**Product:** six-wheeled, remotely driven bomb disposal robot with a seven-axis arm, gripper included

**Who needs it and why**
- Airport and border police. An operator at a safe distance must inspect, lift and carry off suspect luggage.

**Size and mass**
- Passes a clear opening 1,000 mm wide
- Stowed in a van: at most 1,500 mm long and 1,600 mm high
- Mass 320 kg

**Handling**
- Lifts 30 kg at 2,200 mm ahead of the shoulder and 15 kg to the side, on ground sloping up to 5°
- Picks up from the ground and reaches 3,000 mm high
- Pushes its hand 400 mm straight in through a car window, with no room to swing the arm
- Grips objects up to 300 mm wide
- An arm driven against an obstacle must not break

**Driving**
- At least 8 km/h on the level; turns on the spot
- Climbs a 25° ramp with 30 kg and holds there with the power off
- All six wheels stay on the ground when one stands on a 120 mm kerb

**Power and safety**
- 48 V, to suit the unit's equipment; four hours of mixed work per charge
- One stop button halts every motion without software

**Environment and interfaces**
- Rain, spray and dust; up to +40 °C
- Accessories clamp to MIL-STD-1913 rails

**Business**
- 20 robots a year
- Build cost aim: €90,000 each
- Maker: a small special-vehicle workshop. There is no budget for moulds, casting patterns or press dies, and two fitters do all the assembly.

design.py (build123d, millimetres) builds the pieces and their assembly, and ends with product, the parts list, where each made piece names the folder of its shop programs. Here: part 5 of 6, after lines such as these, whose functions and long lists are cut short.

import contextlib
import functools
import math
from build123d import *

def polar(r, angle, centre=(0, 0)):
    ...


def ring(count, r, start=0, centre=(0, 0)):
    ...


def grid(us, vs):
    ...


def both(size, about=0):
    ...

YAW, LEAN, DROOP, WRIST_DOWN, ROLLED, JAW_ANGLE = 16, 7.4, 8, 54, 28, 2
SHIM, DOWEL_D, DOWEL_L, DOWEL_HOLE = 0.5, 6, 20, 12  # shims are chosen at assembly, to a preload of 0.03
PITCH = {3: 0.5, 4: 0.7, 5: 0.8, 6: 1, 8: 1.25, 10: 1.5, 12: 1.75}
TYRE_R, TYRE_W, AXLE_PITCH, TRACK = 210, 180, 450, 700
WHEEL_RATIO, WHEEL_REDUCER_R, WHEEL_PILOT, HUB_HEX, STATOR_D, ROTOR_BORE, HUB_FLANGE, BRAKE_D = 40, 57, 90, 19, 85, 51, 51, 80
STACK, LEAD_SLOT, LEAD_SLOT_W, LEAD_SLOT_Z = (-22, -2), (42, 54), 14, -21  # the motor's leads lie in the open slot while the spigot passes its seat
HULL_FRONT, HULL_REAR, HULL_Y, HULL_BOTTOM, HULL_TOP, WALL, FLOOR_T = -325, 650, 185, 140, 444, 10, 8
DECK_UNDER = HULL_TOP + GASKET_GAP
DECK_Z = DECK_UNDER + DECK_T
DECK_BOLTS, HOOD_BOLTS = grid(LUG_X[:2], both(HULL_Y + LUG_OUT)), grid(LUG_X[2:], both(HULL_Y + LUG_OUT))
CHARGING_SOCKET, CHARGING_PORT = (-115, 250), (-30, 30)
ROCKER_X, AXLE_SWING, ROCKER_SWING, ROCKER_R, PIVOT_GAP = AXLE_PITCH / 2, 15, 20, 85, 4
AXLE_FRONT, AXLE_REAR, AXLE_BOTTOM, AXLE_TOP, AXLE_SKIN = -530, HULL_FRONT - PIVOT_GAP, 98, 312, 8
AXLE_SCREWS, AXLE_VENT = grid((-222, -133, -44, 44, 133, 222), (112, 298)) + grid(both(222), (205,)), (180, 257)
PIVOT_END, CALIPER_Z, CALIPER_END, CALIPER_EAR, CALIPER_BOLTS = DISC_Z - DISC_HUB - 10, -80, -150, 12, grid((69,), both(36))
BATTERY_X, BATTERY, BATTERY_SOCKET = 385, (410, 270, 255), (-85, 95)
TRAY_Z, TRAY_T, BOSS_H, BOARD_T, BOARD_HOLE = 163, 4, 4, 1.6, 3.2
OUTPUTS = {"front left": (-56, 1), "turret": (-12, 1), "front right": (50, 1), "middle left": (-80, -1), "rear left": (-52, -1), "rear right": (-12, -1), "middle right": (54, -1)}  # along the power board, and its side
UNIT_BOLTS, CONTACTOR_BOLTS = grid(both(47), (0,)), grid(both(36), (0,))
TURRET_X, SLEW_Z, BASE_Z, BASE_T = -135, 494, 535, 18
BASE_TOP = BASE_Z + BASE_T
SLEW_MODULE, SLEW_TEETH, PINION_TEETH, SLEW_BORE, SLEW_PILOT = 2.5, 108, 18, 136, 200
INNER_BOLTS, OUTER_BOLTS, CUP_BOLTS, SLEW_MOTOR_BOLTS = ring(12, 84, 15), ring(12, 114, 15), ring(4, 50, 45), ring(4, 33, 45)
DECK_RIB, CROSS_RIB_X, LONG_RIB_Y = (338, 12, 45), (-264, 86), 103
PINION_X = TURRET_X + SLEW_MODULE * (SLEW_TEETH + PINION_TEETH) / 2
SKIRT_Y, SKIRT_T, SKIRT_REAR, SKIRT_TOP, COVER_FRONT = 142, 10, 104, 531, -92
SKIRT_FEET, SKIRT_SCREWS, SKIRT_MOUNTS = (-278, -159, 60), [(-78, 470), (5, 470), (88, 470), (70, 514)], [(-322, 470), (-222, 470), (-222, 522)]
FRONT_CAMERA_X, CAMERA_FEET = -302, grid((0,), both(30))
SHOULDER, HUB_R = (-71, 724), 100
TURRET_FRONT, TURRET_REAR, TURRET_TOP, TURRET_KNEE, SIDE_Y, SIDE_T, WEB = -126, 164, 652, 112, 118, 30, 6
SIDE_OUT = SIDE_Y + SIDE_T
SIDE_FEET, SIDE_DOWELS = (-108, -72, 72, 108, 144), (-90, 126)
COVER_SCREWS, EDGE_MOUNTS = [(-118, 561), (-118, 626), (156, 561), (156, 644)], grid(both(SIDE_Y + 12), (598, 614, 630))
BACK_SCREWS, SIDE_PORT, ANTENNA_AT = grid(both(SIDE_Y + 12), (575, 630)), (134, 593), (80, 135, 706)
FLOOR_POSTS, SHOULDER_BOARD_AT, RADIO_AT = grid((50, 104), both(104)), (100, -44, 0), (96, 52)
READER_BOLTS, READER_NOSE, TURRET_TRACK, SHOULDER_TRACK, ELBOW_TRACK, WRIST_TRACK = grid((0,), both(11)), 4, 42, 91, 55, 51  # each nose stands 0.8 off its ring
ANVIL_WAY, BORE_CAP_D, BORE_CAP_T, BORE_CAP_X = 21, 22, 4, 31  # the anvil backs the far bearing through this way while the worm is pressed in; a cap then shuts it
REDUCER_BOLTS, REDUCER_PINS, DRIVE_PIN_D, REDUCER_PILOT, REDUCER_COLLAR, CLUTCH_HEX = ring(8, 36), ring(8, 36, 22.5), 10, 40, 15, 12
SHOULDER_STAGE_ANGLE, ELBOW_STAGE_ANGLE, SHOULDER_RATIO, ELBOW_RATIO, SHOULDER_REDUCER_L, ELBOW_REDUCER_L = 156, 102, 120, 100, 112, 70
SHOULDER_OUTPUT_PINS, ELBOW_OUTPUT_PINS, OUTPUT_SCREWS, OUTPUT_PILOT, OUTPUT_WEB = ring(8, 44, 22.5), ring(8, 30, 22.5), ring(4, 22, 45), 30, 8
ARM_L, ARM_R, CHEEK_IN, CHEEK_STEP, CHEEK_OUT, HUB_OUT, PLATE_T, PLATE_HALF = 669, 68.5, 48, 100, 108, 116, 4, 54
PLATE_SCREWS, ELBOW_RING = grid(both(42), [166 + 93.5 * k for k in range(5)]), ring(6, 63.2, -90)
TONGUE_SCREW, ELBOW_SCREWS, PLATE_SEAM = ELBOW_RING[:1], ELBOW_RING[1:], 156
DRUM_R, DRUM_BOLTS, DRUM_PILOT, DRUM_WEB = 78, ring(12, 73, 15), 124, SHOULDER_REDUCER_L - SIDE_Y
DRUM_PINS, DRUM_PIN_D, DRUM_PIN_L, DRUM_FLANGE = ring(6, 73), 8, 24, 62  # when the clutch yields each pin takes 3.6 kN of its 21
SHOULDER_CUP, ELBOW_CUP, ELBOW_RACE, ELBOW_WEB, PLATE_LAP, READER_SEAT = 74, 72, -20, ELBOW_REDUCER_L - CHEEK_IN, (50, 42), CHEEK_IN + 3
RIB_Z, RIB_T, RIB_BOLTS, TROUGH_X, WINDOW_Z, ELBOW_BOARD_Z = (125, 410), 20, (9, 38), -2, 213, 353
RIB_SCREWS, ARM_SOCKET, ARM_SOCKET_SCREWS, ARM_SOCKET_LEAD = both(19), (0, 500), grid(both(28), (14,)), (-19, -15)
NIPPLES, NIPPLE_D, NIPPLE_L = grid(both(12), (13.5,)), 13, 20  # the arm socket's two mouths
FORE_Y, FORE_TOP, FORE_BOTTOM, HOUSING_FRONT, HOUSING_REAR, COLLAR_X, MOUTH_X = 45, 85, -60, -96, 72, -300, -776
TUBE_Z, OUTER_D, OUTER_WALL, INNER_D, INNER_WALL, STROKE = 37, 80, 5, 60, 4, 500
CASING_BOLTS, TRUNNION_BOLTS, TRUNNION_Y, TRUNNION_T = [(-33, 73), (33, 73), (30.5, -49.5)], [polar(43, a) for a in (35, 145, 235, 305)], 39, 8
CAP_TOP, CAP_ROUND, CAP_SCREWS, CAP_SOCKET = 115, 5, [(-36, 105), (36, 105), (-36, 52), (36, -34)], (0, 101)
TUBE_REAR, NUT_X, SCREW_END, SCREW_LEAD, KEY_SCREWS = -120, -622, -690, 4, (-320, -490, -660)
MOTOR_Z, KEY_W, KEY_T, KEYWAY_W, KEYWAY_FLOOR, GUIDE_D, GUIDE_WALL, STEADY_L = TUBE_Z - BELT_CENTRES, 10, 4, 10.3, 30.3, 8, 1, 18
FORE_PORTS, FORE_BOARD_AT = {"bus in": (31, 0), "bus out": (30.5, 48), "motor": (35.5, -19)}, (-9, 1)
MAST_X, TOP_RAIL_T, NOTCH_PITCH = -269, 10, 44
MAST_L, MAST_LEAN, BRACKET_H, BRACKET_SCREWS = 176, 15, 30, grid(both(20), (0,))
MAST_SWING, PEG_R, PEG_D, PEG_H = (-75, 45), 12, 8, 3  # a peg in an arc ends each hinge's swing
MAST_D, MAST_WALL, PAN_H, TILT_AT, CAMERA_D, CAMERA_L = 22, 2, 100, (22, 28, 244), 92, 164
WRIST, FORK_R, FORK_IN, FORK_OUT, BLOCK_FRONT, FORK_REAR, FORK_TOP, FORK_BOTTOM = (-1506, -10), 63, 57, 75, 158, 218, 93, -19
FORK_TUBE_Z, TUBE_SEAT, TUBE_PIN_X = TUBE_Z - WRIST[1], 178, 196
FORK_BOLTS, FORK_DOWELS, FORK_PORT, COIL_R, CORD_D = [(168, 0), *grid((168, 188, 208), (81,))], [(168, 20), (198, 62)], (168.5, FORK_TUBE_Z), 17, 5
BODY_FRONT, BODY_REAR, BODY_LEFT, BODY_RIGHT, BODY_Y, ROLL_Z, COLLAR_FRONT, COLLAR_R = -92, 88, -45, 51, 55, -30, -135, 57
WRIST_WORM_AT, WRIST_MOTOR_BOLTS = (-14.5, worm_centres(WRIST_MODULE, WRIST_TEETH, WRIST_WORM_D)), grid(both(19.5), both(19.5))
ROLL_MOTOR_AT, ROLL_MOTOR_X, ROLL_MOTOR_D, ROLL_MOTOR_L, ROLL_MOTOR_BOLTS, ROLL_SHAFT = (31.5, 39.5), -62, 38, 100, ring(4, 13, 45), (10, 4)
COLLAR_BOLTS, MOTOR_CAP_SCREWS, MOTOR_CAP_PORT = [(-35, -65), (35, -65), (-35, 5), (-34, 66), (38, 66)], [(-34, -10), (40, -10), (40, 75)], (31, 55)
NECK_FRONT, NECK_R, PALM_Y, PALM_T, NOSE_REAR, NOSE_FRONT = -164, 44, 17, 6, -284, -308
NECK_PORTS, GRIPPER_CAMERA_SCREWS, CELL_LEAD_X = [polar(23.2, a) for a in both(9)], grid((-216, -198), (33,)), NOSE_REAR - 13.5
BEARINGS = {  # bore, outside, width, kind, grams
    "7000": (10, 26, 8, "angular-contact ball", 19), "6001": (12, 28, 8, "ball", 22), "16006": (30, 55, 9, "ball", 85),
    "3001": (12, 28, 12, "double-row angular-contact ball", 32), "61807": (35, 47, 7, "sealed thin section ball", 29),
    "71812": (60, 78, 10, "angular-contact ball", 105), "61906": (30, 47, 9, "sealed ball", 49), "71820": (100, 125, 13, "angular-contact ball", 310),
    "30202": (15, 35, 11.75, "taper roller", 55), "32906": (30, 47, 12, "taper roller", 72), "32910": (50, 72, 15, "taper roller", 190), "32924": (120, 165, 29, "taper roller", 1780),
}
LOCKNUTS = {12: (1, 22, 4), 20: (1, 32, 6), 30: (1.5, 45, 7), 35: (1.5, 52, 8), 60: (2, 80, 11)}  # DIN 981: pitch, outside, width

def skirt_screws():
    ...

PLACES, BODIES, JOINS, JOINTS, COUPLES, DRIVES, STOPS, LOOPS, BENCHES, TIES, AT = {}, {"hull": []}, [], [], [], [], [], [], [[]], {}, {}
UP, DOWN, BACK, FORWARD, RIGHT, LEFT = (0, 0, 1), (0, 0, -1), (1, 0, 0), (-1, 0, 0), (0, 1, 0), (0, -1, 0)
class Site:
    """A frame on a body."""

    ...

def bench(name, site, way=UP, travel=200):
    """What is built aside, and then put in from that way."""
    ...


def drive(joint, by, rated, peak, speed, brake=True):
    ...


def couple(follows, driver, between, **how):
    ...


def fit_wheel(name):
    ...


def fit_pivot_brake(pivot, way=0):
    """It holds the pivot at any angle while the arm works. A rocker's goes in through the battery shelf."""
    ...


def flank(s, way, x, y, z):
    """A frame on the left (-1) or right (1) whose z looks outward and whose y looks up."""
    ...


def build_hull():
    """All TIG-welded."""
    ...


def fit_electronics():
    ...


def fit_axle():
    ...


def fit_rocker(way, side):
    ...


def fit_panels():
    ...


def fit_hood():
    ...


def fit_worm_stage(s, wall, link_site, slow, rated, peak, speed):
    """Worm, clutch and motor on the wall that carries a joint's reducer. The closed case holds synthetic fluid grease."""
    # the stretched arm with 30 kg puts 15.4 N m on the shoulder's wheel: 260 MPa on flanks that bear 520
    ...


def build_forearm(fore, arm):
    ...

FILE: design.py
def fit_reducer(s, link_site, driven, web, ratio):
    """Pins and screws a joint's reducer to the link that it drives; gives the frame of its input."""
    name = link_site.body.title()
    slow = s.joint(f"{link_site.body} input")
    face = s.at(z=-WEB)
    clocked = link_site.at(y=-(SIDE_Y if name == "Shoulder" else CHEEK_IN), facing=LEFT)
    parts = [face.copy(f"{name} reducer"), face.on(slow).copy(f"{name} reducer input"), clocked.copy(f"{name} reducer output")]
    s.step(parts)
    link_site.screws("Countersunk screw M5x16", OUTPUT_SCREWS, web + OUTPUT_WEB, RIGHT)
    link_site.spring_pins("Drive pin", SHOULDER_OUTPUT_PINS if name == "Shoulder" else ELBOW_OUTPUT_PINS, web + OUTPUT_WEB, RIGHT, [driven, parts[2]])
    couple(slow, link_site, parts[1:], ratio=-ratio, unit=True)
    return slow


def build_lower_arm(arm, fore, turret):
    stage = arm.at(0, -CHEEK_IN - WEB, ARM_L, LEFT, ELBOW_STAGE_ANGLE)
    left = arm.put("Left cheek")
    arm.at(20, -CHEEK_IN - WEB, 320, LEFT).tie("left cheek", left, 7.5)
    drum = arm.put("Shoulder drum", RIGHT)
    arm.screws("Cap screw M6x25", DRUM_BOLTS, -DRUM_FLANGE, LEFT)
    arm.spring_pins("Drum pin", DRUM_PINS, -DRUM_FLANGE, LEFT, [left, drum])
    for z in RIB_Z:
        arm.at(z=z).put("Arm rib", RIGHT)
        arm.screws("Cap screw M8x20", grid(RIB_BOLTS, (z,)), -CHEEK_IN - WEB, LEFT)
    with bench("forearm", arm, RIGHT):
        build_forearm(fore, arm)
        slow = fit_reducer(stage, fore, "Elbow housing-1", ELBOW_WEB, ELBOW_RATIO)
        fore.at(facing=RIGHT).put("Elbow trunnion")
        fore.screws("Cap screw M5x12", TRUNNION_BOLTS, TRUNNION_Y + TRUNNION_T - 5, RIGHT)
        fore.at(y=FORE_Y, facing=RIGHT).put("Elbow sensor ring", glue="Elbow housing-1")
    fit_worm_stage(stage, left, fore, slow, 1120, 1120, 12)  # the clutch slips at 14 N m x 100 x 0.8, just under the motor's 1.21 N m at 9 A x 1500 x 0.64 = 1160; the stretched arm with 30 kg takes 940
    with bench("right cheek", arm, RIGHT):
        right = arm.put("Right cheek")
        arm.at(0, ELBOW_CUP, ARM_L, LEFT).bearing("32910", fore, in_seat=right)
        fore.at(y=ELBOW_CUP - BEARINGS["32910"][2], facing=LEFT).put("Shim 50x62")
        arm.at(0, CHEEK_IN + 8, ARM_L, LEFT).put("Seal 58x72x8", press=right)
        floor = arm.at(y=CHEEK_IN + WEB)
        READERS["elbow"] = arm.at(0, READER_SEAT, ARM_L - ELBOW_TRACK, RIGHT, 90).reader()
        floor.at(0, BOSS_H, ELBOW_BOARD_Z, RIGHT, -90).servo_board("elbow")
        floor.at(20, 0, 490, RIGHT).tie("cheek", right)
        floor.at(-20, 0, 490, RIGHT).tie("elbow sensor", right, 6)
    arm.screws("Cap screw M6x25", DRUM_BOLTS, DRUM_FLANGE, RIGHT)
    arm.spring_pins("Drum pin", DRUM_PINS, DRUM_FLANGE, RIGHT, [right, drum])
    arm.screws("Cap screw M8x20", grid(RIB_BOLTS, RIB_Z), CHEEK_IN + WEB, RIGHT)
    back = arm.put("Arm back", BACK)
    arm.screws("Button screw M5x12", grid(RIB_SCREWS, RIB_Z), ARM_R, BACK)
    arm.at(ARM_R - 4, 0, 180, FORWARD).tie("arm back", back)
    for way, cheek_copy in ((-1, left), (1, right)):
        arm.at(y=way * SHOULDER_CUP, facing=(0, way, 0)).bearing("32924", turret, in_seat=cheek_copy)
        if cheek_copy == right:
            arm.on(turret).at(y=SIDE_Y - REDUCER_COLLAR, facing=RIGHT).put("Shim 120x150")
        arm.at(y=way * (HUB_OUT - 12), facing=(0, way, 0)).put("Seal 135x165x12", press=cheek_copy)
    arm.at(y=HUB_OUT, facing=RIGHT).put("Shoulder sensor ring", glue=right)


def close_arm(turret, arm, fore):
    fore.put("Elbow cap", BACK)
    fore.screws("Cap screw M5x45", CAP_SCREWS, HOUSING_REAR + 39, BACK)
    arm.put("Arm trough", FORWARD)
    arm.screws("Button screw M5x12", grid(RIB_SCREWS, RIB_Z), TROUGH_X - 2, FORWARD)
    for way, side in SIDES:
        out = (0, way, 0)
        arm.at(y=way * CHEEK_OUT + (way > 0) * PLATE_T, facing=LEFT).put(f"{side.title()} arm plate", (0, 0, -way), 100)
        arm.screws("Button screw M5x12", PLATE_SCREWS, way * (CHEEK_OUT + PLATE_T), out)
        flank(arm, way, 0, CHEEK_OUT + PLATE_T / 2, 0).put("Hub plate", UP, 3, glue=f"{side.title()} cheek-1")
        flank(arm, way, 0, CHEEK_OUT, ARM_L).put("Elbow cover")
        arm.at(z=ARM_L).screws("Button screw M4x8", TONGUE_SCREW, way * (CHEEK_OUT + 8), out)
        arm.at(z=ARM_L).screws("Button screw M4x16", ELBOW_SCREWS, way * (CHEEK_OUT + 8), out)
        turret.put(f"{side.title()} shoulder cover", out)
        turret.screws("Cap screw M4x20", COVER_SCREWS, way * (SIDE_OUT + 12), out)
    socket = arm.at(ARM_SOCKET[0], -CHEEK_OUT - PLATE_T, ARM_SOCKET[1], LEFT)
    twin = socket.put("Arm socket")
    socket.screws("Button screw M4x10", ARM_SOCKET_SCREWS, 6)
    socket.at(NIPPLES[0][0], NIPPLE_L, NIPPLES[0][1], RIGHT).put("Dust cap", UP, 20, press=twin)
    with bench("floor cover", turret, FORWARD, 320):
        turret.put("Floor cover seal", UP, 80, glue=turret.put("Turret floor cover"))
    posts = [turret.at(x, y, BASE_TOP + 4).copy("Cap screw M4x12") for x, y in FLOOR_POSTS]
    turret.step(posts, [(0, 0, 72), (220, 0, 0)])
    turret.put("Turret back", BACK)
    turret.screws("Button screw M5x12", BACK_SCREWS, TURRET_REAR + 4, BACK)
    turret.screws("Button screw M5x8", EDGE_MOUNTS, TURRET_FRONT, FORWARD)  # they close the threads for accessories


def build_turret(turret, arm, fore):
    base = turret.put("Turret base")
    turret.at(z=BASE_Z, facing=DOWN).put("Turret sensor ring", glue=base)
    turret.step([turret.at(z=SLEW_Z).copy("Slewing outer ring"), HULL.at(TURRET_X, 0, SLEW_Z).copy("Slewing inner ring")], DOWN)
    turret.screws("Cap screw M10x25", OUTER_BOLTS, BASE_TOP - 10.5)
    turret.at(*SHOULDER_BOARD_AT[:2], BASE_TOP + BOSS_H).servo_board("shoulder")
    turret.at(*RADIO_AT, BASE_TOP).put("Radio")
    turret.at(*RADIO_AT, BASE_TOP).screws("Cap screw M4x10", UNIT_BOLTS, 3)
    turret.at(0, -55, BASE_TOP).tie("turret", base, 8)
    left = turret.put("Left turret side")
    turret.dowels(grid(SIDE_DOWELS, (-SIDE_Y - SIDE_T / 2,)), BASE_TOP, DOWN, base)
    turret.screws("Cap screw M8x25", grid(SIDE_FEET, (-SIDE_Y - SIDE_T / 2,)), BASE_Z + 8.5, DOWN)
    stage = turret.at(SHOULDER[0], -SIDE_Y - WEB, SHOULDER[1], LEFT, SHOULDER_STAGE_ANGLE)
    with bench("lower arm", turret, RIGHT, 300):
        build_lower_arm(arm, fore, turret)
        slow = fit_reducer(stage, arm, "Shoulder drum-1", DRUM_WEB, SHOULDER_RATIO)
        turret.at(SHOULDER[0], SIDE_Y, SHOULDER[1], RIGHT).put("Shoulder trunnion")
    fit_worm_stage(stage, left, arm, slow, 1580, 1920, 10)  # 1.37 N m at 10 A x 1800 x 0.64 (worm 0.8, reducer 0.8); the stretched arm with 30 kg takes 1480, and 1.7 of the motor's 2.1 N m to break away
    right = turret.put("Right turret side", RIGHT)
    turret.dowels(grid(SIDE_DOWELS, (SIDE_Y + SIDE_T / 2,)), BASE_TOP, DOWN, base)
    turret.screws("Cap screw M8x25", grid(SIDE_FEET, (SIDE_Y + SIDE_T / 2,)), BASE_Z + 8.5, DOWN)
    turret.screws("Cap screw M8x20", ring(6, 45, 0, SHOULDER), SIDE_Y + WEB, RIGHT)
    x, z = polar(SHOULDER_TRACK, -60, SHOULDER)
    READERS["shoulder"] = turret.at(x, SIDE_Y + READER_NOSE, z, RIGHT, 60).reader()
    turret.at(55, SIDE_Y + WEB, 650, RIGHT, -58).tie("turret side", right)
    turret.at(50, SIDE_Y + WEB, 597, RIGHT, 90).tie("shoulder sensor", right, 6)
    for way in both(1):
        turret.at(ANTENNA_AT[0], way * ANTENNA_AT[1], ANTENNA_AT[2]).put("Antenna", UP, 40)


def fit_manipulator():
    turret = HULL.at(TURRET_X).joint("turret", range=[YAW - 200, YAW + 200]).at(spin=-YAW)
    arm = turret.at(SHOULDER[0], 0, SHOULDER[1]).joint("shoulder", RIGHT, range=[-130 - LEAN, 90 - LEAN]).moved(Rot(0, LEAN, 0))
    folded = 8 - (90 - LEAN - DROOP)
    fore = arm.at(z=ARM_L).joint("elbow", RIGHT, range=[folded, folded + 220]).moved(Rot(0, -LEAN - DROOP, 0))
    with bench("manipulator", HULL, UP, 200):
        deck = HULL.put("Deck")  # its TIG-welded ribs take the arm's moment to the four ears; 1540 N m tilt the turret by 0.06 degrees
        cross = [HULL.at(x, 0, DECK_UNDER, spin=90).put("Deck rib", DOWN, weld=deck) for x in CROSS_RIB_X]
        for y in both(LONG_RIB_Y):
            HULL.at(sum(CROSS_RIB_X) / 2, y, DECK_UNDER).put("Deck rib", DOWN, weld=cross + [deck])
        face = HULL.at(PINION_X, 0, SLEW_Z - 8)
        ratio = SLEW_TEETH / PINION_TEETH
        shaft = face.joint("turret pinion").at(spin=180 + 180 / PINION_TEETH + YAW * ratio)
        with bench("turret drive", HULL):
            HULL.at(PINION_X).put("Motor cup")
            with bench("turret motor", face, DOWN):
                motor = [face.copy("Turret motor"), shaft.copy("Turret motor shaft")]
                face.step(motor)
                shaft.put("Pinion key", BACK, 20)
            face.screws("Cap screw M6x20", SLEW_MOTOR_BOLTS, 8)
            pinion = shaft.at(z=15).put("Turret pinion")
            shaft.at(z=37).put("Pinion washer")
            shaft.screws("Button screw M5x12", [(0, 0)], 38.5)
        HULL.at(PINION_X).screws("Cap screw M6x25", CUP_BOLTS, DECK_UNDER, DOWN)
        with bench("slewing spacer", HULL):
            HULL.at(TURRET_X).put("Slewing spacer")
            READERS["turret"] = HULL.at(TURRET_X - TURRET_TRACK, 0, BASE_Z - 6, DOWN).reader()
        for y in (-SKIRT_Y - SKIRT_T, SKIRT_Y):
            HULL.at(y=y).put("Skirt")
        HULL.put("Skirt back")
        HULL.screws("Cap screw M5x20", skirt_screws(), DECK_UNDER, DOWN)
        HULL.at(FRONT_CAMERA_X, 0, DECK_Z).put("Front camera")
        HULL.at(FRONT_CAMERA_X).screws("Cap screw M5x20", CAMERA_FEET, DECK_UNDER, DOWN)
        with bench("turret", HULL):
            build_turret(turret, arm, fore)
        HULL.at(TURRET_X).screws("Cap screw M10x65", INNER_BOLTS, DECK_UNDER, DOWN)
        HULL.put("Pinion cover", BACK, 260)
        for way in both(1):
            HULL.screws("Button screw M5x12", SKIRT_SCREWS, way * (SKIRT_Y + SKIRT_T + 2), (0, way, 0))
            HULL.screws("Button screw M5x8", SKIRT_MOUNTS, way * (SKIRT_Y + SKIRT_T), (0, way, 0))  # they close the threads for accessories
    HULL.screws("Cap screw M8x30", DECK_BOLTS, DECK_Z)
    couple(shaft, turret, [pinion, "Slewing outer ring-1"], ratio=-ratio)
    drive("turret", motor, 280, 400, 20)  # 0.48 N m x 900 x 0.66
    close_arm(turret, arm, fore)
    return fore


def clamp_hinge(s):
    """Tightened to 18 N m it holds 40 N m, against 11 from the camera."""
    s.at(y=-14, facing=LEFT).put("Spring washer", UP, 20)
    s.at(y=-16, facing=LEFT).put("Hinge knob", UP, 20, press=s.screws("Cap screw M8x40", [(0, 0)], -16, LEFT))


def fit_mast(fore):
    foot, swing = fore.at(MAST_X, 0, FORE_TOP + TOP_RAIL_T + BRACKET_H), [end - MAST_LEAN for end in MAST_SWING]
    post = foot.joint("mast foot", RIGHT, range=swing, holds_by=["Mast knuckle-1", "Mast bracket-1"]).moved(Rot(0, MAST_LEAN, 0))
    head = post.at(z=MAST_L).joint("mast head", LEFT, range=swing, holds_by=["Mast knuckle-2", "Mast bracket-2"]).moved(Rot(0, -MAST_LEAN, 0))
    STOPS.extend({"joint": joint["name"], "at": end, "between": joint["holds_by"]} for joint in JOINTS[-2:] for end in swing)
    foot.put("Mast bracket")
    foot.screws("Cap screw M5x16", BRACKET_SCREWS, 8 - BRACKET_H)
    with bench("mast", foot, LEFT):
        tube = post.put("Mast tube")
        post.put("Mast knuckle", DOWN, glue=tube)
        post.at(z=MAST_L, facing=DOWN, spin=180).put("Mast knuckle", DOWN, glue=tube)
    clamp_hinge(foot)
    base = head.at(z=BRACKET_H)
    pan = base.joint("camera pan", range=[-170, 170])
    tilt = pan.at(*TILT_AT).joint("camera tilt", RIGHT, range=[-60, 90])
    with bench("camera head", head, RIGHT):
        head.moved(Rot(0, 180, 0)).put("Mast bracket")
        drive("camera pan", base.unit("Pan unit", {"Pan unit output": pan}), 4, 8, 60)
        head.screws("Cap screw M5x16", BRACKET_SCREWS, BRACKET_H - 8, DOWN)
        pan.put("Tilt bracket")
        pan.screws("Cap screw M5x20", ring(2, 16), PAN_H + 22)
        unit = [pan.copy("Tilt unit"), tilt.copy("Tilt unit output")]
        pan.step(unit + [tilt.copy("Main camera")], RIGHT)
        pan.screws("Cap screw M5x40", grid((0, 44), (PAN_H + 20,)), TILT_AT[1] - 32, LEFT)
        drive("camera tilt", unit, 4, 8, 60)
    clamp_hinge(head)
    fore.at(HOUSING_REAR - 24, *CAP_SOCKET, FORWARD).put("Camera plug", UP, 20)


HULL, SIDES, WHEELS, BOSSES, CALIPERS, BOARDS, READERS = Site("hull", Location()), ((-1, "left"), (1, "right")), {}, {}, {}, {}, {}
build_hull()
AXLE = fit_axle()
for each in SIDES:
    fit_rocker(*each)
fit_electronics()
fit_pivot_brake("axle")
for each in SIDES:
    fit_pivot_brake(f"{each[1]} rocker", each[0])
with bench("axle cover", AXLE, FORWARD, 100):
    AXLE.put("Axle gasket", BACK, 20, glue=AXLE.put("Axle cover"))
    AXLE.at(AXLE_FRONT, *AXLE_VENT, FORWARD).put("Vent plug", UP, 20)
AXLE.screws("Button screw M5x12", AXLE_SCREWS, AXLE_FRONT, FORWARD)
fit_panels()
HULL.at(z=HULL_TOP).put("Rim gasket", UP, 20, glue="Main bulkhead-1")  # all gaskets are self-adhesive
FOREARM = fit_manipulator()
fit_hood()
fit_mast(FOREARM)
for each in WHEELS:
    fit_wheel(each)


# Electrics
#
# Rail    Source                                        Volts  Amps  Feeds
# +48V    battery, 50 A fuse, contactor                 48     40    seven 15 A outputs of the power board: six wheels and the arm
# TAP     battery ahead of the contactor, 7.5 A fuse    48     3     converter, which the power button wakes
# +24V    converter, limited to 6 A                     24     6     computer, servo logic, contactor coil and lamps (2 A fuse), the arm (3.5 A fuse)
# SAFE    +24V, 2 A fuse, stop button                   24     1.2   all eleven spring-applied brakes, which are held open at half the voltage, and each servo's torque enable
# AUX     a fuse on each drive board                    24     2     its camera, radio, socket or pivot brake
# +5V     a regulator on each drive board               5      0.5   Hall sensors and read heads
#
# The computer keeps the battery's current under 40 A, each wheel's supply under 9.6 A, the arm's under 11 A and the hand's under 4 A; only peaks of seconds go beyond.
#
# Load                                    Driver or input                  Harness
# wheel motors                            J3 of six drive boards           "... wheel"
# their brakes, Hall sensors, thermistors J4 of six drive boards           "... wheel"
# turret motor and brake; read head       turret board J3; J4              Turret motor; Turret sensor
# shoulder motor and brake; read head     shoulder board J3; J4            Shoulder motor; Shoulder sensor
# elbow motor and brake; read head        elbow board J3; J4               Elbow motor; Elbow sensor
# telescope motor, encoder, end switches  telescope board J3 and J4        Telescope motor
# wrist motor and brake; read head        wrist board J3; J5               Wrist motor; Wrist sensor
# roll motor, brake and encoder           wrist board J4                   Roll motor
# jaw motor, load cell, gripper camera    the jaw motor's own CAN drive    Slip ring; Jaw motor; Gripper camera; Load cell
# pan unit; camera head with its tilt     CAN drives in the units          Mast socket; Mast; Camera head
# three pivot brakes                      CAN drives in the units          "... lock"
# side lamps                              an output of the computer        Rear trunk
# charger                                 the pack's own charging port     Charging
#
# Stop: the button's first contact drops the contactor. Its second cuts SAFE, so that the servos lose their torque and every brake
# closes without software; the computer reads SAFE. Suppressor diodes on the power board take the surge of the cut-off bus.
# Sockets, radio and pivot brakes get power and CAN only.
# CAN runs at 250 kbit/s, with 120 ohms at its two ends, the power board and the wrist board. All pairs are twisted.


def pair(name):
    return [name + "_P", name + "_N"]


SUPPLY, CAN, NO_PAIR = ["+48V", "GND"], ["CANH", "CANL"], [None, None]
HAND_BUS = SUPPLY + ["+24V", "SAFE"] + CAN + pair("HAND")
BUS, CONTROL = HAND_BUS + pair("VIDEO") + SUPPLY, ["AUX", "GND"] + CAN
PORT, RING = CONTROL + pair("VIDEO"), SUPPLY + ["AUX"] + CAN + pair("HAND")
PICTURES = {"front right": NO_PAIR + pair("FRONT"), "rear right": NO_PAIR + pair("REAR"), "turret": pair("HAND") + pair("MAST")}
PHASES, BRAKE, HALLS, SENSOR = ["U", "V", "W"], ["SAFE", "BRAKE"], ["+5V", "GND", "HA", "HB", "HC"], ["+5V", "GND", "CLOCK", "DATA", "END1", "END2"]
WHEEL_SIGNALS = HALLS + ["TEMP"]
CONVERTER_PINS, CONTACTOR_PINS = ["TAP", "+24V", "ON", "GND", "GND"], ["TAP", "STOP", "GND"]
COMPUTER_PINS = ["+24V", "GND"] + CAN + ["LAMP", "SAFE"] + pair("FRONT") + pair("REAR") + pair("MAST") + pair("HAND")
PANEL_PINS = ["PANEL", "STOP", "LOOP", "SAFE", "PANEL", "ON", "GND", "LAMP", "GND", "LAMP", "GND"]
COLOURS = {"+48V": "red", "TAP": "red", "+24V": "orange", "AUX": "orange", "SAFE": "brown", "PANEL": "orange", "+5V": "pink", "GND": "black", "CANH": "yellow", "CANL": "green", "U": "brown", "V": "grey", "W": "blue", "BRAKE": "violet"}
SCREENED, TORSION = "screened PTFE cable", "screened robot cable"
HCS, BUS_PLUG = {"amps": 13}, {"amps": 8.5}  # Mini-Fit and Micro-Fit plugs with high-current contacts
SECTION = {"AWG30": 0.05, "AWG28": 0.08, "AWG26": 0.14, "AWG24": 0.25, "AWG22": 0.34, "AWG20": 0.5, "AWG18": 0.75, "AWG16": 1.5}
CUT_LENGTHS = {  # free lengths, in the order of each harness's runs
    "Front left bus": [215],
    "Turret bus": [140],
    "Front right bus": [80],
    "Middle left bus": [130],
    "Rear left bus": [80],
    "Rear right bus": [65],
    "Middle right bus": [55],
    "Front left wheel": [28, 56, 380, 41, 80, 65],
    "Front right wheel": [28, 56, 370, 41, 80, 65],
    "Middle left wheel": [28, 56, 100, 360, 48, 61, 65],
    "Rear left wheel": [28, 56, 75, 385, 48, 61, 65],
    "Rear right wheel": [28, 56, 70, 385, 48, 61, 65],
    "Middle right wheel": [28, 56, 90, 360, 48, 61, 65],
    "Converter": [190],
    "Contactor": [190],
    "Computer": [170],
    "Axle lock": [135],
    "Left rocker lock": [385],
    "Right rocker lock": [360],
    "Front socket": [330],
    "Front camera": [355],
    "Turret motor": [240],
    "Turret sensor": [365],
    "Battery": [265, 340, 150],
    "Charging": [170],
    "Rear trunk": [185, 195, 155, 80, 85, 200, 200, 55, 200, 90, 175, 140, 85, 150, 300],
    "Turret link": [500, 160],
    "Picture link": [560],
    "Shoulder motor": [150],
    "Shoulder sensor": [300, 95],
    "Radio": [110],
    "Left aerial": [280],
    "Right aerial": [335],
    "Shoulder link": [315, 445, 220],
    "Elbow motor": [450, 150],
    "Elbow sensor": [135, 125],
    "Arm socket": [560],
    "Elbow link": [205, 335, 100],
    "Telescope motor": [240, 75, 90],
    "Mast socket": [130],
    "Telescope cord": [895, 1340, 110, 26, 165],
    "Wrist motor": [160],
    "Roll motor": [165],
    "Wrist sensor": [80],
    "Slip ring": [70],
    "Jaw motor": [85],
    "Gripper camera": [175],
    "Load cell": [75, 175],
    "Mast": [340, 195],
    "Camera head": [110],
}
HARNESSES = []


def second(nets):
    """The nets of a board's second motor."""
    return [net if net in ("+5V", "GND", "SAFE") else net + "2" for net in nets]


def output_pins(name):
    """The bus as the power board's output to that drive board carries it."""
    supply = [f"OUT{list(OUTPUTS).index(name) + 1}", "GND"]
    return supply + ["ARM" if name == "turret" else "+24V", "SAFE"] + CAN + PICTURES.get(name, 2 * NO_PAIR) + supply


def header(board, ref, **more):
    return {"board": BOARDS[board], "ref": ref, "keyed": "a printed sleeve names its socket", **more}


def outlet(copy, at, out, by="lead", row=None, frame=None, **more):
    """Where wires leave a bought unit, in its own frame or in the one given."""
    s = frame or AT[copy]
    return {"on": copy, "by": by, "at": s.point(*at), "out": s.way(out), **({"row": s.way(row)} if row else {}), **more}


def loom(nets, a="a", b="b", first=(1, 1), signal="AWG26 PTFE", power=()):
    """A wire for each net, pin after pin; power gives the nets, size and amps of the heavier ones."""
    wires = []
    for k, net in enumerate(nets):
        if not net:
            continue
        size, amps = next(((size, amps) for names, size, amps in power if net in names), (signal, 0.4 if net in BRAKE + ["+24V", "AUX", "GND"] else 0.05))
        wires.append([net, f"{a}.{first[0] + k}", f"{b}.{first[1] + k}", f"{size} {COLOURS.get(net.rpartition('>')[2].rstrip('2'), 'white')}", amps])
    return wires


def cable(wires, d, kind="PTFE cable"):
    """The same wires as the cores of one jacketed cable."""
    cores, finest = [], min(SECTION[wire[3].split()[0]] for wire in wires)
    for net, a, b, words, amps in wires:
        gauge, _, colour = words.split()
        cores.append([net, a.split(".")[1], b.split(".")[1], colour + f" {SECTION[gauge]} mm2" * (SECTION[gauge] > finest), amps])
    return {"kind": f"{len(cores)}x{finest} {kind}", "d": d, "from": a.split(".")[0], "to": b.split(".")[0], "cores": cores}


def coax(kind, d):
    return [{"kind": f"{kind} coax", "d": d, "from": "a", "to": "b"}]


def way(s, *points):
    return [s.point(*p) for p in points]


def breakout(s, at, along):
    return {"at": s.point(*at), "along": s.way(along)}


def harness(name, after, ends, runs, wires=(), holds=None, **more):
    """Runs are lists of ends, holds and points, or those with a cover; the cut lengths go in between."""
    lengths, laid, used = iter(CUT_LENGTHS.get(name, ())), [], dict(holds or {})
    for run in runs:
        stations, cover = run if isinstance(run, tuple) else (run, None)
        via = []
        for station in stations[:-1]:
            via += [station, next(lengths, 0)] if isinstance(station, str) else [station]
        used.update({s: TIES[s] for s in stations if isinstance(s, str) and s in TIES})
        laid.append({"via": via + stations[-1:], **({"cover": cover} if cover else {})})
    HARNESSES.append({"name": name, **({"after": after} if after else {}), "ends": ends, "holds": used, "runs": laid, "wires": list(wires), **more})


def lead(name, after, a, stations, b, wires, cover=None, **more):
    harness(name, after, {"a": a, "b": b}, [(["a", *stations, "b"], cover)], wires, **more)


def cord(name, after, a, stations, b, *make, **more):
    lead(name, after, a, stations, b, [], cables=[cable(*make)], **more)


def arm_bus(nets, size, amps, plus="NEXT>+48V", **ends):
    """The current is that of each supply core; the whole bus has two of each."""
    nets = [plus if net == "+48V" else net for net in nets]
    return loom(nets, **ends, signal="AWG28 silicone", power=[((plus, "GND"), f"{size} silicone", amps), (("+24V",), "AWG24 silicone", 2.5), (("SAFE",), "AWG26 silicone", 0.5)])


def braked_motor(size, amps):
    return loom(PHASES + BRAKE + HALLS, power=[(PHASES, f"{size} PTFE", amps)])


def wire_wheel(name):
    _, stator, brake = WHEELS[name]
    s, board, side = AT[stator], AT[BOARDS[name]], -1 if "left" in name else 1
    if "front" in name:
        root = breakout(board, (40, -8, 56), (1, 0, 0.3))
        through = way(HULL, (-196, side * 14, 218), (-235, side * 6, TYRE_R), (-340, side * 6, TYRE_R), (-364, side * 20, TYRE_R), (-366, side * 55, TYRE_R))
        split = breakout(HULL, (-360, side * 170, TYRE_R), RIGHT)
    else:
        end = -1 if "middle" in name else 1
        x = ROCKER_X + 6 * end
        root = breakout(board, (46, -8, 52), BACK)
        through = [f"{name} sill", *way(HULL, (x - 40, side * (42 - 13 * end), 196), (x - 4, side * 52, TYRE_R), (x, side * 95, TYRE_R), (x, side * 205, TYRE_R), (x + 18 * end, side * 230, TYRE_R))]
        split = breakout(s, (95, 0, -28), BACK)
    ends = {"board": header(name, "J3", fitted_in_place=True), "signals": header(name, "J4", fitted_in_place=True),
            "motor": outlet(stator, (38.5, 0, STACK[0] - 5), (1, 0, -1), row=RIGHT, pitch=0.9), "brake": outlet(brake, (BRAKE_D / 2, 0, -50), BACK, "solder", RIGHT, after=brake)}
    runs = [["board", "root"], ["signals", "root"], ["root", *through, name, "split"], ["split", "motor"], ["split", "brake"]]
    cables = [cable(loom(WHEEL_SIGNALS, "signals", "motor", (3, 4)), 3, SCREENED), cable(loom(BRAKE, "signals", "brake"), 2.2)]
    harness(f"{name.capitalize()} wheel", "@electronics", ends, runs, loom(PHASES, "board", "motor", power=[(PHASES, "AWG12 PTFE", 21)]), {"root": root, "split": split}, cables=cables)


def wire_hull():
    for k, name in enumerate(OUTPUTS, 1):
        nets = [net if net in (None, far) else f"{net}>{far}" for net, far in zip(output_pins(name), BUS)]
        lead(f"{name.capitalize()} bus", "@electronics", header("power", f"J{k}", **BUS_PLUG), [], header(name, "J1", **BUS_PLUG),
             loom(nets, power=[(nets[:2], "AWG18 PTFE", 5.5 if name == "turret" else 4.8), (nets[2:3], "AWG22 PTFE", 2.5)]), "twisted")
    for name in WHEELS:
        wire_wheel(name)
    cord("Converter", "@electronics", header("power", "J9"), [], outlet("Converter-1", (20, 0, 36), UP, "Mini-Fit 2x3", RIGHT), loom(CONVERTER_PINS, power=[(("TAP", "+24V", "GND"), "AWG18 PTFE", 5)]), 4.8)
    cord("Contactor", "@electronics", header("power", "J10"), way(HULL, (-30, -60, 240)), outlet("Contactor-1", (30, 10, 45), BACK, row=RIGHT), loom(CONTACTOR_PINS, power=[(("TAP",), "AWG18 PTFE", 3)]), 3.2)
    cord("Computer", "@electronics", header("power", "J11"), [], outlet("Computer-1", (20, 12, 50), UP, "Micro-Fit 2x7", RIGHT), loom(COMPUTER_PINS, power=[(("+24V", "GND"), "AWG22 PTFE", 1.2)]), 5.4, SCREENED)
    for k, (pivot, board) in enumerate(zip(CALIPERS, ("turret", "middle left", "rear left")), 1):
        points = [] if pivot == "axle" else way(HULL, (118, -90 if "left" in pivot else -10, 245), (200, -20 if "left" in pivot else 5, 256))
        cord(f"{pivot.capitalize()} lock", f"Pivot brake-{k}", header(board, "J5"), points, outlet(f"Pivot brake-{k}", (70, 0, CALIPER_END), DOWN), loom(CONTROL, power=[(CONTROL[:2], "AWG26 PTFE", 1.2)]), 3, SCREENED)
    cord("Front socket", "@front panel", header("front left", "J5"), [], outlet("Accessory socket-1", (0, 0, -14), DOWN), loom(CONTROL), 3, SCREENED)
    cord("Front camera", "@manipulator", header("front right", "J5"), [], outlet("Front camera-1", (0, 0, 0), DOWN), loom(PORT), 3, SCREENED)
    cord("Turret motor", "@manipulator", header("turret", "J3"), [], outlet("Turret motor-1", (0, 0, -170), DOWN), braked_motor("AWG18", 3.5), 5.2)
    cord("Turret sensor", "@manipulator", header("turret", "J4"), way(HULL, (-170, 30, 330)), outlet(READERS["turret"], (0, 0, 8), UP), loom(SENSOR), 3.2, SCREENED)

    ends = {"pack": outlet("Battery-1", (-BATTERY[0] / 2, *BATTERY_SOCKET), FORWARD, "SB50", RIGHT, after="Battery-1"), "board": header("power", "J8")}
    ends.update({key: outlet("Contactor-1", (x, 0, 58), out, "ring M6", UP) for key, x, out in (("in", 15, BACK), ("out", -15, RIGHT))})
    runs = [["pack", *way(HULL, (70, -120, 320), (10, -132, 240)), "in"], ["pack", *way(HULL, (40, -75, 300), (-55, -88, 235), (-66, -85, 190)), "board"], ["out", *way(HULL, (-80, -75, 235), (-90, -92, 195)), "board"]]
    harness("Battery", "@electronics", ends, runs, [["PACK", "pack.1", "in.1", "6 mm2 silicone red", 40], ["+48V", "out.1", "board.2", "6 mm2 silicone red", 40], ["GND", "pack.2", "board.1", "6 mm2 silicone black", 40]])
    charge = ["CHARGE", "GND"]
    lead("Charging", "@rear panel", outlet("Charging socket-1", (0, 0, -14), DOWN, "solder"), [], outlet("Battery-1", (BATTERY[0] / 2, *CHARGING_PORT), BACK, "XT60", RIGHT, after="Battery-1"),
         loom(charge, power=[(charge, "AWG16 silicone", 10)]))

    ends = {"panel": header("power", "J12"), "video": header("rear right", "J5"), "port": header("middle right", "J5"),
            "socket": outlet("Angled socket-1", (0, 0, -14), DOWN, "JST PH 5", BACK)}  # unplugged when the hood comes off
    units = {"stop": ("Stop button-1", 32), "on": ("Power button-1", 25), "camera": ("Rear camera-1", 14), "left lamp": ("Marker lamp-1", 14), "right lamp": ("Marker lamp-2", 14)}
    ends.update({key: outlet(copy, (0, 0, -neck), DOWN, "solder") for key, (copy, neck) in units.items()})
    holds = {"tray": breakout(HULL, (60, 140, 310), (1, 0, 1)), "right": breakout(HULL, (604, 140, 355), RIGHT), "left": breakout(HULL, (604, -50, 355), RIGHT)}
    runs = [[key, "tray"] for key in ("panel", "video", "port")] + [(["tray", "trunk end", "trunk front", "trunk middle", "trunk rear", "right"], "braid"), ["right", "left"]]
    runs += [["right", *way(HULL, (604, 95, 372)), "on"], ["right", "camera"], ["right", *way(HULL, (598, 105, 385), (606, 135, 410)), "right lamp"],
             ["left", "stop"], ["left", *way(HULL, (598, -125, 400)), "left lamp"], ["left", *way(HULL, (598, -80, 400), (612, -90, 470)), "socket"]]
    cables = [cable(loom(PORT, "video", "camera"), 3, SCREENED), cable(loom(CONTROL, "port", "socket"), 3, SCREENED)]
    for key, first, last in (("stop", 1, 4), ("on", 5, 7), ("left lamp", 8, 9), ("right lamp", 10, 11)):
        cables.append(cable(loom(PANEL_PINS[first - 1:last], "panel", key, (first, 1), "AWG24 PTFE"), 2.6))
    harness("Rear trunk", "@rear panel", ends, runs, holds=holds, cables=cables)

def wire_turret(turret, arm):
    x, z = SIDE_PORT
    cord("Turret link", "@manipulator", header("turret", "J2", **BUS_PLUG), [*way(turret, (0, 0, 400), (0, 0, 535), (0, -20, 568)), "turret", *way(turret, (14, -88, 568), (44, -88, 590), (60, -58, 603))], header("shoulder", "J1", **BUS_PLUG), arm_bus(BUS, "AWG18", 5.5), 6.6, TORSION)
    lead("Picture link", "@manipulator", outlet("Computer-1", (20, -25, 50), UP, "SMA"), way(turret, (0, 12, 400), (0, 12, 535), (12, 28, 566)), outlet("Radio-1", (-41, -18, 12), FORWARD, "SMA"), [], cables=coax("RG179", 2.5))
    cord("Shoulder motor", "Antenna-2", header("shoulder", "J3", **HCS), way(turret, (x, -70, 601), (x, -120, z), (x - 5, -146, z + 6)), outlet("Stage motor-2", (0, 0, -150), DOWN, pitch=1), braked_motor("AWG16", 10), 5.6)
    cord("Shoulder sensor", "Antenna-2", header("shoulder", "J4"), [*way(turret, (112, -50, 592), (x - 8, 90, z - 4), (x - 7, 121, z - 4), (x - 30, 132, z)), "shoulder sensor"], outlet(READERS["shoulder"], (6, 0, 5.5), BACK, row=RIGHT), loom(SENSOR), 3.2, SCREENED)
    cord("Radio", "Antenna-2", header("shoulder", "J5"), way(turret, (84, -45, 590), (80, -5, 572)), outlet("Radio-1", (-16, -28, 12), LEFT, "Micro-Fit 2x2", BACK), loom(CONTROL), 3, SCREENED)
    inside = {-1: [(135, -8, 566), (154, -35, 568), (152, -85, 583)], 1: [(20, 66, 572), (30, 78, 594), (x - 12, 85, z + 5)]}
    jacks = {-1: outlet("Radio-1", (32, -28, 12), LEFT, "SMA", fitted_in_place=True), 1: outlet("Radio-1", (-41, 10, 12), FORWARD, "SMA", fitted_in_place=True)}
    for k, (side, name) in enumerate(SIDES, 1):
        points = way(turret, *inside[side], (x + 6, side * 118, z + 3), (x - 12, side * (134 if side > 0 else 129), z + 28), (ANTENNA_AT[0] + 3, side * ANTENNA_AT[1], 655))
        lead(f"{name.capitalize()} aerial", "Antenna-2", jacks[side], points, outlet(f"Antenna-{k}", (0, 0, -12), DOWN), [], cables=coax("RG178", 1.8))
    hub = [*way(turret, (72, -20, 602), (x - 5, 70, z + 5), (x, 118, z + 5), (x - 22, 136, z + 20)), "turret side", *way(turret, (-35, 138, 700))]
    hub += [*way(arm, (0, 112, 0), (0, 50, 0), (3, 22, 45), (5, 20, 85), (31, 3, 125)), "arm back", *way(arm, (45, 15, WINDOW_Z + 3), (28, 51, WINDOW_Z + 5), (14, 95, 270))]
    cord("Shoulder link", "Antenna-2", header("shoulder", "J2"), hub, header("elbow", "J1"), arm_bus(BUS, "AWG20", 4.3), 5.8, TORSION)


def wire_arm(arm, fore):
    cord("Elbow motor", "Arm back-1", header("elbow", "J3", **HCS), [*way(arm, (22, 99, 350), (26, 90, 260), (20, 51, WINDOW_Z - 5), (20, -51, WINDOW_Z - 5), (24, -72, 255)), "left cheek"], outlet("Stage motor-1", (0, 0, -150), DOWN, pitch=1), braked_motor("AWG16", 9), 5.6)
    cord("Elbow sensor", "Arm back-1", header("elbow", "J4"), [*way(arm, (-22, 82, 400)), "elbow sensor"], outlet(READERS["elbow"], (6, 0, 5.5), BACK, row=RIGHT), loom(SENSOR), 3.2, SCREENED)
    across_arm = way(arm, (-26, 82, 300), (0, 72, 235), (13, 51, WINDOW_Z + 5), (13, -51, WINDOW_Z + 5), (-10, -75, 260), (-26, -92, 450))
    cord("Arm socket", "Arm back-1", header("elbow", "J5", fitted_in_place=True), across_arm, outlet("Arm socket-1", (*ARM_SOCKET_LEAD, 0), DOWN, pitch=1), loom(CONTROL), 3, SCREENED)
    elbow = [*way(arm, (-12, 99, 350), (-14, 90, 410)), "cheek", *way(arm, (8, 85, ARM_L - 70), (0, 92, ARM_L - 22)), *way(fore, (0, 66, 0), (5, 43, 0), (24, 34, 0)), "elbow port", *way(fore, (103, 31, -1), (121, 16, 15))]
    cord("Elbow link", "Arm back-1", header("elbow", "J2", **BUS_PLUG), elbow, header("telescope", "J1", fitted_in_place=True, **BUS_PLUG), arm_bus(BUS[:10], "AWG18", 5), 5.6, TORSION)

    y, z = FORE_PORTS["motor"]
    ends = {"drive": header("telescope", "J3", fitted_in_place=True), "sensor": header("telescope", "J4", fitted_in_place=True),
            "motor": outlet("Telescope motor-1", (-130, *polar(20, 45, (0, MOTOR_Z))), (0, *polar(1, 45)), row=BACK, frame=fore, pitch=0.6)}
    cables = [cable(loom(PHASES, "drive", "motor", power=[(PHASES, "AWG20 PTFE", 3.5)]) + loom(HALLS, "drive", "motor", (6, 4)), 4), cable(loom(SENSOR, "sensor", "motor", (1, 9)), 3.2, SCREENED)]
    runs = [["motor", *way(fore, (-115, y, z + 10), (-90, y, z), (60, y, z)), "split"], ["split", *way(fore, (118, 10, -32)), "drive"], ["split", *way(fore, (112, 0, -20)), "sensor"]]
    harness("Telescope motor", "Accessory socket-2", ends, runs, holds={"split": breakout(fore, (90, y, z), BACK)}, cables=cables)
    cord("Mast socket", "Arm back-1", header("telescope", "J5"), way(fore, (108, -28, 45), (108, -8, 88)), outlet("Accessory socket-2", (0, 0, -14), DOWN, "solder"), loom(PORT), 3, SCREENED)


def wire_wrist(fore, fork, hand, palm):
    """The bus crosses the telescope as a heat-set coil, which closes up between steady and anchor; its bare cores twist in the wrist's axis."""
    guide, start, end, turns = AT["Cord guide-1"], SCREW_END - 36, WRIST[0] + TUBE_SEAT + 30, 11
    coil = [(start + (end - start) * k / (12 * turns), *polar(COIL_R, 60 + 30 * k, (0, TUBE_Z))) for k in range(12 * turns + 1)]
    holds = {"guide": {"by": "Cord grommet-1", "at": guide.point(SCREW_END + 2 - STEADY_L), "along": guide.way(FORWARD)},
             "anchor": {"by": "Cord grommet-2", "at": fork.point(TUBE_SEAT + 2, 0, FORK_TUBE_Z), "along": fork.way(FORWARD), "after": "@cord anchor"}}
    TIES["fork"]["after"] = "@right fork cheek"
    stations = [*way(fore, (119, 0, 46), (95, *FORE_PORTS["bus out"]), (-20, *FORE_PORTS["bus out"]), (-42, 25.5, 47.5)), guide.point(-68), guide.point(-90), "guide", *way(fore, *coil), "anchor"]
    stations += way(fork, (166, 18, FORK_TUBE_Z), (168, 55, FORK_TUBE_Z), (152, 73, FORK_TUBE_Z))
    ends = {"a": header("telescope", "J2", fitted_in_place=True, after="Accessory socket-2"), "b": header("wrist", "J1", fitted_in_place=True, after="Wrist board-1"),
            "bare": {"by": "strip", "body": fork.body, "at": fork.point(135, FORK_IN + 15, 49), "along": fork.way(FORWARD)}}
    runs = [["a", *stations, "bare"], (["bare", "fork", *way(fork, (70, 71, 44), (18, 74, 12), (0, 58, 0)), "b"], "twisted")]
    harness("Telescope cord", "@steady", ends, runs, arm_bus(HAND_BUS, "AWG20", 4, "+48V", a="bare"), holds, cables=[cable(arm_bus(HAND_BUS, "AWG20", 4, b="bare"), CORD_D, "coiled PUR robot cable")])

    motor = lambda nets, amps: loom(nets, power=[(nets[:3], "AWG22 PTFE", amps)])
    y, z = WRIST_WORM_AT
    cord("Wrist motor", "Wrist board-1", header("wrist", "J3"), way(hand, (52, 44, -24), (64, 32, 10), (64, 31, 45), (84, *MOTOR_CAP_PORT)), outlet("Wrist motor-1", (108, y + 23.5, z), RIGHT, row=UP, frame=hand, pitch=1), motor(PHASES + BRAKE + HALLS, 4), 4)
    cord("Roll motor", "Wrist board-1", header("wrist", "J4"), way(hand, (-34, 46, -15), (-26, 36, 10), (25, 28, 10), (52, 26, 20)), outlet("Roll motor-1", (0, 0, -ROLL_MOTOR_L), DOWN, pitch=1), motor(second(PHASES + BRAKE + HALLS + SENSOR[2:4]), 1.5), 4.2)
    lead("Wrist sensor", "Wrist board-1", header("wrist", "J5"), way(hand, (38, 38, -4), (26, 40, 0)), outlet(READERS["wrist"], (-6, 0, 5.5), FORWARD, row=RIGHT), loom(SENSOR, signal="AWG28 silicone"))
    through_ring = [(("+48V", "GND"), "AWG22 PTFE", 2)]
    lead("Slip ring", "Wrist board-1", header("wrist", "J2"), way(hand, (-30, 46, -4), (-45, 36, -20)), outlet("Slip ring-1", (-54, 21, ROLL_Z), BACK, row=UP, frame=hand, pitch=1), loom(RING, power=through_ring))

    (y, z), back = NECK_PORTS[1], NECK_FRONT + 66
    lead("Jaw motor", "Gripper camera-1", outlet("Slip ring rotor-1", (-76, -4, 10), FORWARD, "solder", frame=palm, pitch=1), way(palm, (-85, -16, 8), (-87, -18, -8), (-88, -4, -16)),
         outlet("Jaw motor-1", (back, -2, -2), BACK, frame=palm, pitch=1), loom(RING[:5], signal="AWG26 silicone", power=[(SUPPLY, "AWG22 silicone", 2)]))
    cord("Gripper camera", "Gripper camera-1", outlet("Slip ring rotor-1", (-76, 14, 6), FORWARD, "solder", frame=palm, pitch=1),
         way(palm, (-104, y, z), (-165, y, z), (-182, 30, 10), (-182, 35, 38)), outlet("Gripper camera-1", (-196, 36, 48), BACK, row=UP), loom(CONTROL + pair("HAND"), signal="AWG28 PTFE"), 2.5)
    tape = {"plate": {"by": "glue", "on": "Palm plate-1", "at": palm.point(-240, PALM_Y + PALM_T + 1.2, -2), "along": palm.way(BACK)}}
    cord("Load cell", "Gripper camera-1", outlet("Load cell-1", (CELL_LEAD_X, 10.55, 0), RIGHT, frame=palm, pitch=0.8), [*way(palm, (CELL_LEAD_X + 8, 28, 0)), "plate", *way(palm, (-185, 25, -z), (-165, y, -z), (-104, y, -z), (-88, 17, -8))],
         outlet("Jaw motor-1", (back, 9, -10), BACK, "solder", frame=palm, pitch=0.8), loom(["EX+", "EX-", "S+", "S-"], signal="AWG30 PTFE"), 2, holds=tape)


def wire_mast(fore):
    post, pan = AT["Mast tube-1"], AT["Pan unit output-1"]
    cable = [{"kind": "6x0.25 PUR cable", "d": 5, "from": "a", "to": "b", "cores": [[net, str(k), str(k), COLOURS.get(net, "white"), 1.2 if k < 3 else 0.05] for k, net in enumerate(PORT, 1)]}]
    plug = {**outlet("Camera plug-1", (0, 0, 56), UP, "M12 8"), "on": "Accessory socket-2", "drawn": "Camera plug-1"}
    holds = {"mast": {"tie": "Mast tube-1", "at": post.point(0, -MAST_D / 2 - 2.7, 72), "along": post.way()}}
    stations = [*way(fore, (-90, -4, 104), (-190, -18, 110), (-250, -28, 145)), "mast", *way(post, (14, -32, MAST_L - 10))]
    lead("Mast", "Camera plug-1", plug, stations, outlet("Pan unit-1", (34, 3, 14), DOWN), [], holds=holds, cables=cable)
    lead("Camera head", "Camera plug-1", outlet("Pan unit output-1", (-24, 0, PAN_H + 5), FORWARD), way(pan, (-58, 25, PAN_H + 25)), outlet("Tilt unit-1", (TILT_AT[0] - 44, 50, PAN_H + 45), FORWARD), [], cables=cable)


wire_hull()
wire_turret(AT["Turret base-1"], AT["Left cheek-1"])
wire_arm(AT["Left cheek-1"], FOREARM)
wire_wrist(FOREARM, AT["Fork block-1"], AT["Wrist body-1"], AT["Roll spindle-1"])
wire_mast(FOREARM)

# Pieces

ALLOY, SHEET, STRONG, STEEL, STAINLESS, BRONZE = "aluminium 6061-T6", "aluminium 5052-H32", "aluminium 7075-T6", "alloy steel 42CrMo4", "stainless steel 304", "phosphor bronze"
OLIVE, BLACK, DYED, BRIGHT = "#566238 paint", "#1c1c1e paint", "#1c1c1e anodised aluminium", "stainless steel"
MADE = [
    (SHEET, OLIVE, "Hull floor, Hull side, Hull front, Hull rear, Main bulkhead, Low bulkhead, Battery shelf, Caliper bracket, Tray rail, Hull lug, Tow eye, Front panel, Hood, Hood end, Hood frame, Axle end, Axle back, Axle skin, Axle frame, "
                   "Axle cover, Pinion cover, Turret back, Arm back, Arm trough, Left arm plate, Right arm plate, Hub plate"),
    (ALLOY, OLIVE, "Stop boss, Rocker, Rocker plate, Deck, Deck rib, Skirt, Skirt back, Turret base, Elbow cover, Elbow cap, Forearm casing, Tube collar, Outer tube, Top rail, Fork block, Fork clamp, Left fork cover, "
                   "Right fork cover, Wrist body, Gear lid, Board lid, Roll collar"),
    (STRONG, OLIVE, "Shoulder drum, Left turret side, Right turret side, Left cheek, Right cheek, Elbow housing, Left fork cheek, Right fork cheek"),
    (SHEET, BLACK, "Rear panel"),
    ("structural steel S355", BLACK, "Inner rim, Outer rim"),
    (ALLOY, DYED, "Motor housing, Hub housing, Hood rail, Mast bracket, Mast knuckle, Mast tube, Tilt bracket, Nose block"),
    (STRONG, DYED, "Roll spindle, Palm plate, Outer link, Inner link, Jaw plate"),
    (ALLOY, "anodised aluminium", "Pivot housing, Electronics tray, Heat bridge, Slewing spacer, Motor cup, Worm case, Worm case lid, Arm rib, Screw block, Wrist cap"),
    (STRONG, "anodised aluminium", "Shoulder trunnion, Elbow trunnion"),
    (ALLOY, "#b3a27e anodised aluminium", "Sliding tube"),
    (STEEL, "bright steel", "Rotor shaft, Hub shaft, Turret pinion, Roll pinion, Roll idler, Spindle gear, Stage worm, Wrist worm, Clutch hub, Wrist shaft, Stage cone, Wrist cone"),
    (STEEL, "chrome", "Pivot shaft"),
    (STEEL, "blackened steel", "Brake disc, Coupler, Jaw tip, Palm pin, Jaw pin"),
    (STAINLESS, BRIGHT, "Rear handle, Tube key, Bearing retainer, Cord guide"),
    (BRONZE, "bronze", "Pivot bush, Telescope nut, Jaw nut"),
    ("acetal (POM)", "#4a5236 plastic", "Mouth bush, Screw steady"),
    ("ASA", OLIVE, "Left shoulder cover, Right shoulder cover, Turret floor cover"),
    ("PA12", "black plastic", "Motor cap, Cord anchor"),
    ("rubber EPDM", "black rubber", "Jaw pad"),
    ("foam", "black rubber", "Rim gasket, Front gasket, Rear gasket, Axle gasket"),  # closed-cell EPDM
    ("FR4", "green", "Drive board, Power board, Wrist board, Turret board, Shoulder board, Elbow board, Telescope board"),
]


def thread(d, a, b, male=False, pitch=None):
    return {"male": male, "d": d, "pitch": pitch or PITCH[d], "from": list(a), "to": list(b)}


def tapped(d, points, a, b, pitch=None):
    return [thread(d, (*p, a), (*p, b), pitch=pitch) for p in points]


def stud(d, a, b, pitch=None):
    return [thread(d, (0, 0, a), (0, 0, b), True, pitch)]


def bought(name, finish, material="steel", **parts):
    """A unit as sold; each part is its grams, or its grams and threads."""
    for key, part in parts.items():
        grams, threads = part if isinstance(part, tuple) else (part, [])
        PIECES[key.replace("_", " ")] = {"bought": name, "finish": finish, "material": material, "grams": grams, **({"threads": threads} if threads else {})}


PIECES = {name: {"folder": name.lower().replace(" ", "_"), "material": material, "finish": finish} for material, finish, names in MADE for name in names.split(", ")}
CENTRE = [(0, 0)]
for name in PLACES:
    kind, _, size = name.rpartition(" ")
    if standard := {"Cap screw": "ISO4762", "Button screw": "ISO7380", "Countersunk screw": "ISO10642"}.get(kind):
        PIECES[name] = {"bought": f"{standard} {size}", "finish": "zinc steel" if size.startswith("M10") else BRIGHT}
    elif kind == "Seal":
        bought(f"lip seal {size}", "black rubber", "rubber NBR", **{name: int(size.split("x")[1]) // 4})
    elif kind == "Shim":
        bought(f"shim ring {size}x{SHIM}, DIN 988", "steel", **{name: round(int(size.split("x")[1]) ** 2 / 900)})
for number, (bore, outside, width, kind, grams) in BEARINGS.items():
    bought(f"{kind} bearing {number}, {bore} x {outside} x {width}", "ground steel", "bearing steel", **{f"Bearing {number} outer ring": round(0.55 * grams), f"Bearing {number} inner ring": round(0.45 * grams)})
for d, (pitch, outside, width) in LOCKNUTS.items():
    bought(f"self-locking slotted nut M{d} x {pitch}", "blackened steel", **{f"Locknut M{d}": (round((outside**2 - d**2) * width * 0.0056), tapped(d, CENTRE, 0, width, pitch))})
for joint, track in (("Turret", TURRET_TRACK), ("Shoulder", SHOULDER_TRACK), ("Elbow", ELBOW_TRACK), ("Wrist", WRIST_TRACK)):
    bought(f"absolute magnetic encoder ring {2 * track}", "blackened steel", **{f"{joint} sensor ring": track // 2})
PIECES.update({"Washer M4": {"bought": "ISO7089 M4", "finish": BRIGHT}, "Tip nut": {"bought": "ISO7040 M5"}, "Pin clip": {"bought": "DIN6799 6"}})
bought("hex flange bolt M8 x 16, class 8.8, zinc plated, DIN 6921", "zinc steel", Flange_bolt_M8x16=(16, stud(8, -2.5, -16)))
bought("hardened dowel pin 6 x 32, ISO 8734", "ground steel", "bearing steel", Coupler_pin=7)
bought("conical spring washer M8, DIN 6796", "zinc steel", "spring steel", Spring_washer=3)
bought("spacer 5.3 x 8 x 2", BRIGHT, Hood_spacer=0.5)
for name, bore, length, grams in (("Plain bush", 6, 6, 1), ("Idler bush", 8, 20, 4), ("Pinion bush", 16, 5, 2)):
    bought(f"wrapped plain bush {bore} x {bore + 2} x {length}, steel with a PTFE lining", "zinc steel", **{name: grams})
bought("hardened dowel pin 6 x 20, ISO 8734", "ground steel", "bearing steel", Dowel=4)
bought("hardened dowel pin 8 x 40, ISO 8734", "ground steel", "bearing steel", Idler_pin=16)
bought("slotted spring pin ISO 8752 10 x 16, heavy duty", "blackened steel", "spring steel", Drive_pin=5.5)
bought("slotted spring pin ISO 8752 8 x 24, heavy duty", "blackened steel", "spring steel", Drum_pin=5.2)
bought(f"sealing cap for gearbox bores {BORE_CAP_D} x {BORE_CAP_T}, NBR on a steel cup", "black rubber", "rubber NBR", Bore_cap=3)
bought("O-ring 44.5 x 2.5", "black rubber", "rubber NBR", **{"Pivot O-ring": 1})
bought("piston guide tape 25 x 2.5, bronze-filled PTFE, cut to length", "brown plastic", "PTFE", Guide_ring=38)
bought("self-adhesive EPDM sponge strip 6 x 2, cut to length", "black rubber", "foam", Floor_cover_seal=2)
bought("needle thrust bearing AXK 0821 with two races LS 0821, 8 x 21 x 7.5", "ground steel", "bearing steel", Thrust_race=6, Thrust_cage=8)
bought("parallel key DIN 6885 4 x 4 x 16", "steel", Spindle_key=2)
bought("cable grommet sleeve 8 x 2", "black rubber", "rubber EPDM", Lead_sleeve=0.3)
bought("large washer ISO 7093 M5, 15 x 1", BRIGHT, Hub_washer=1.2)
bought("large washer 5.3 x 18 x 1.2", BRIGHT, End_washer=2)
bought("large washer 5.3 x 30 x 1.5", BRIGHT, Pinion_washer=8)
bought("parallel key DIN 6885 6 x 6 x 28", "steel", Pinion_key=8)
bought("split cable grommet 14 x 5.6", "black rubber", "rubber EPDM", Split_grommet=1.5)
bought("cable grommet 8 x 5", "black rubber", "rubber EPDM", Cord_grommet=0.3)
bought("cable tie mount 12 x 12", "black plastic", "PA6", Tie_mount=0.5)
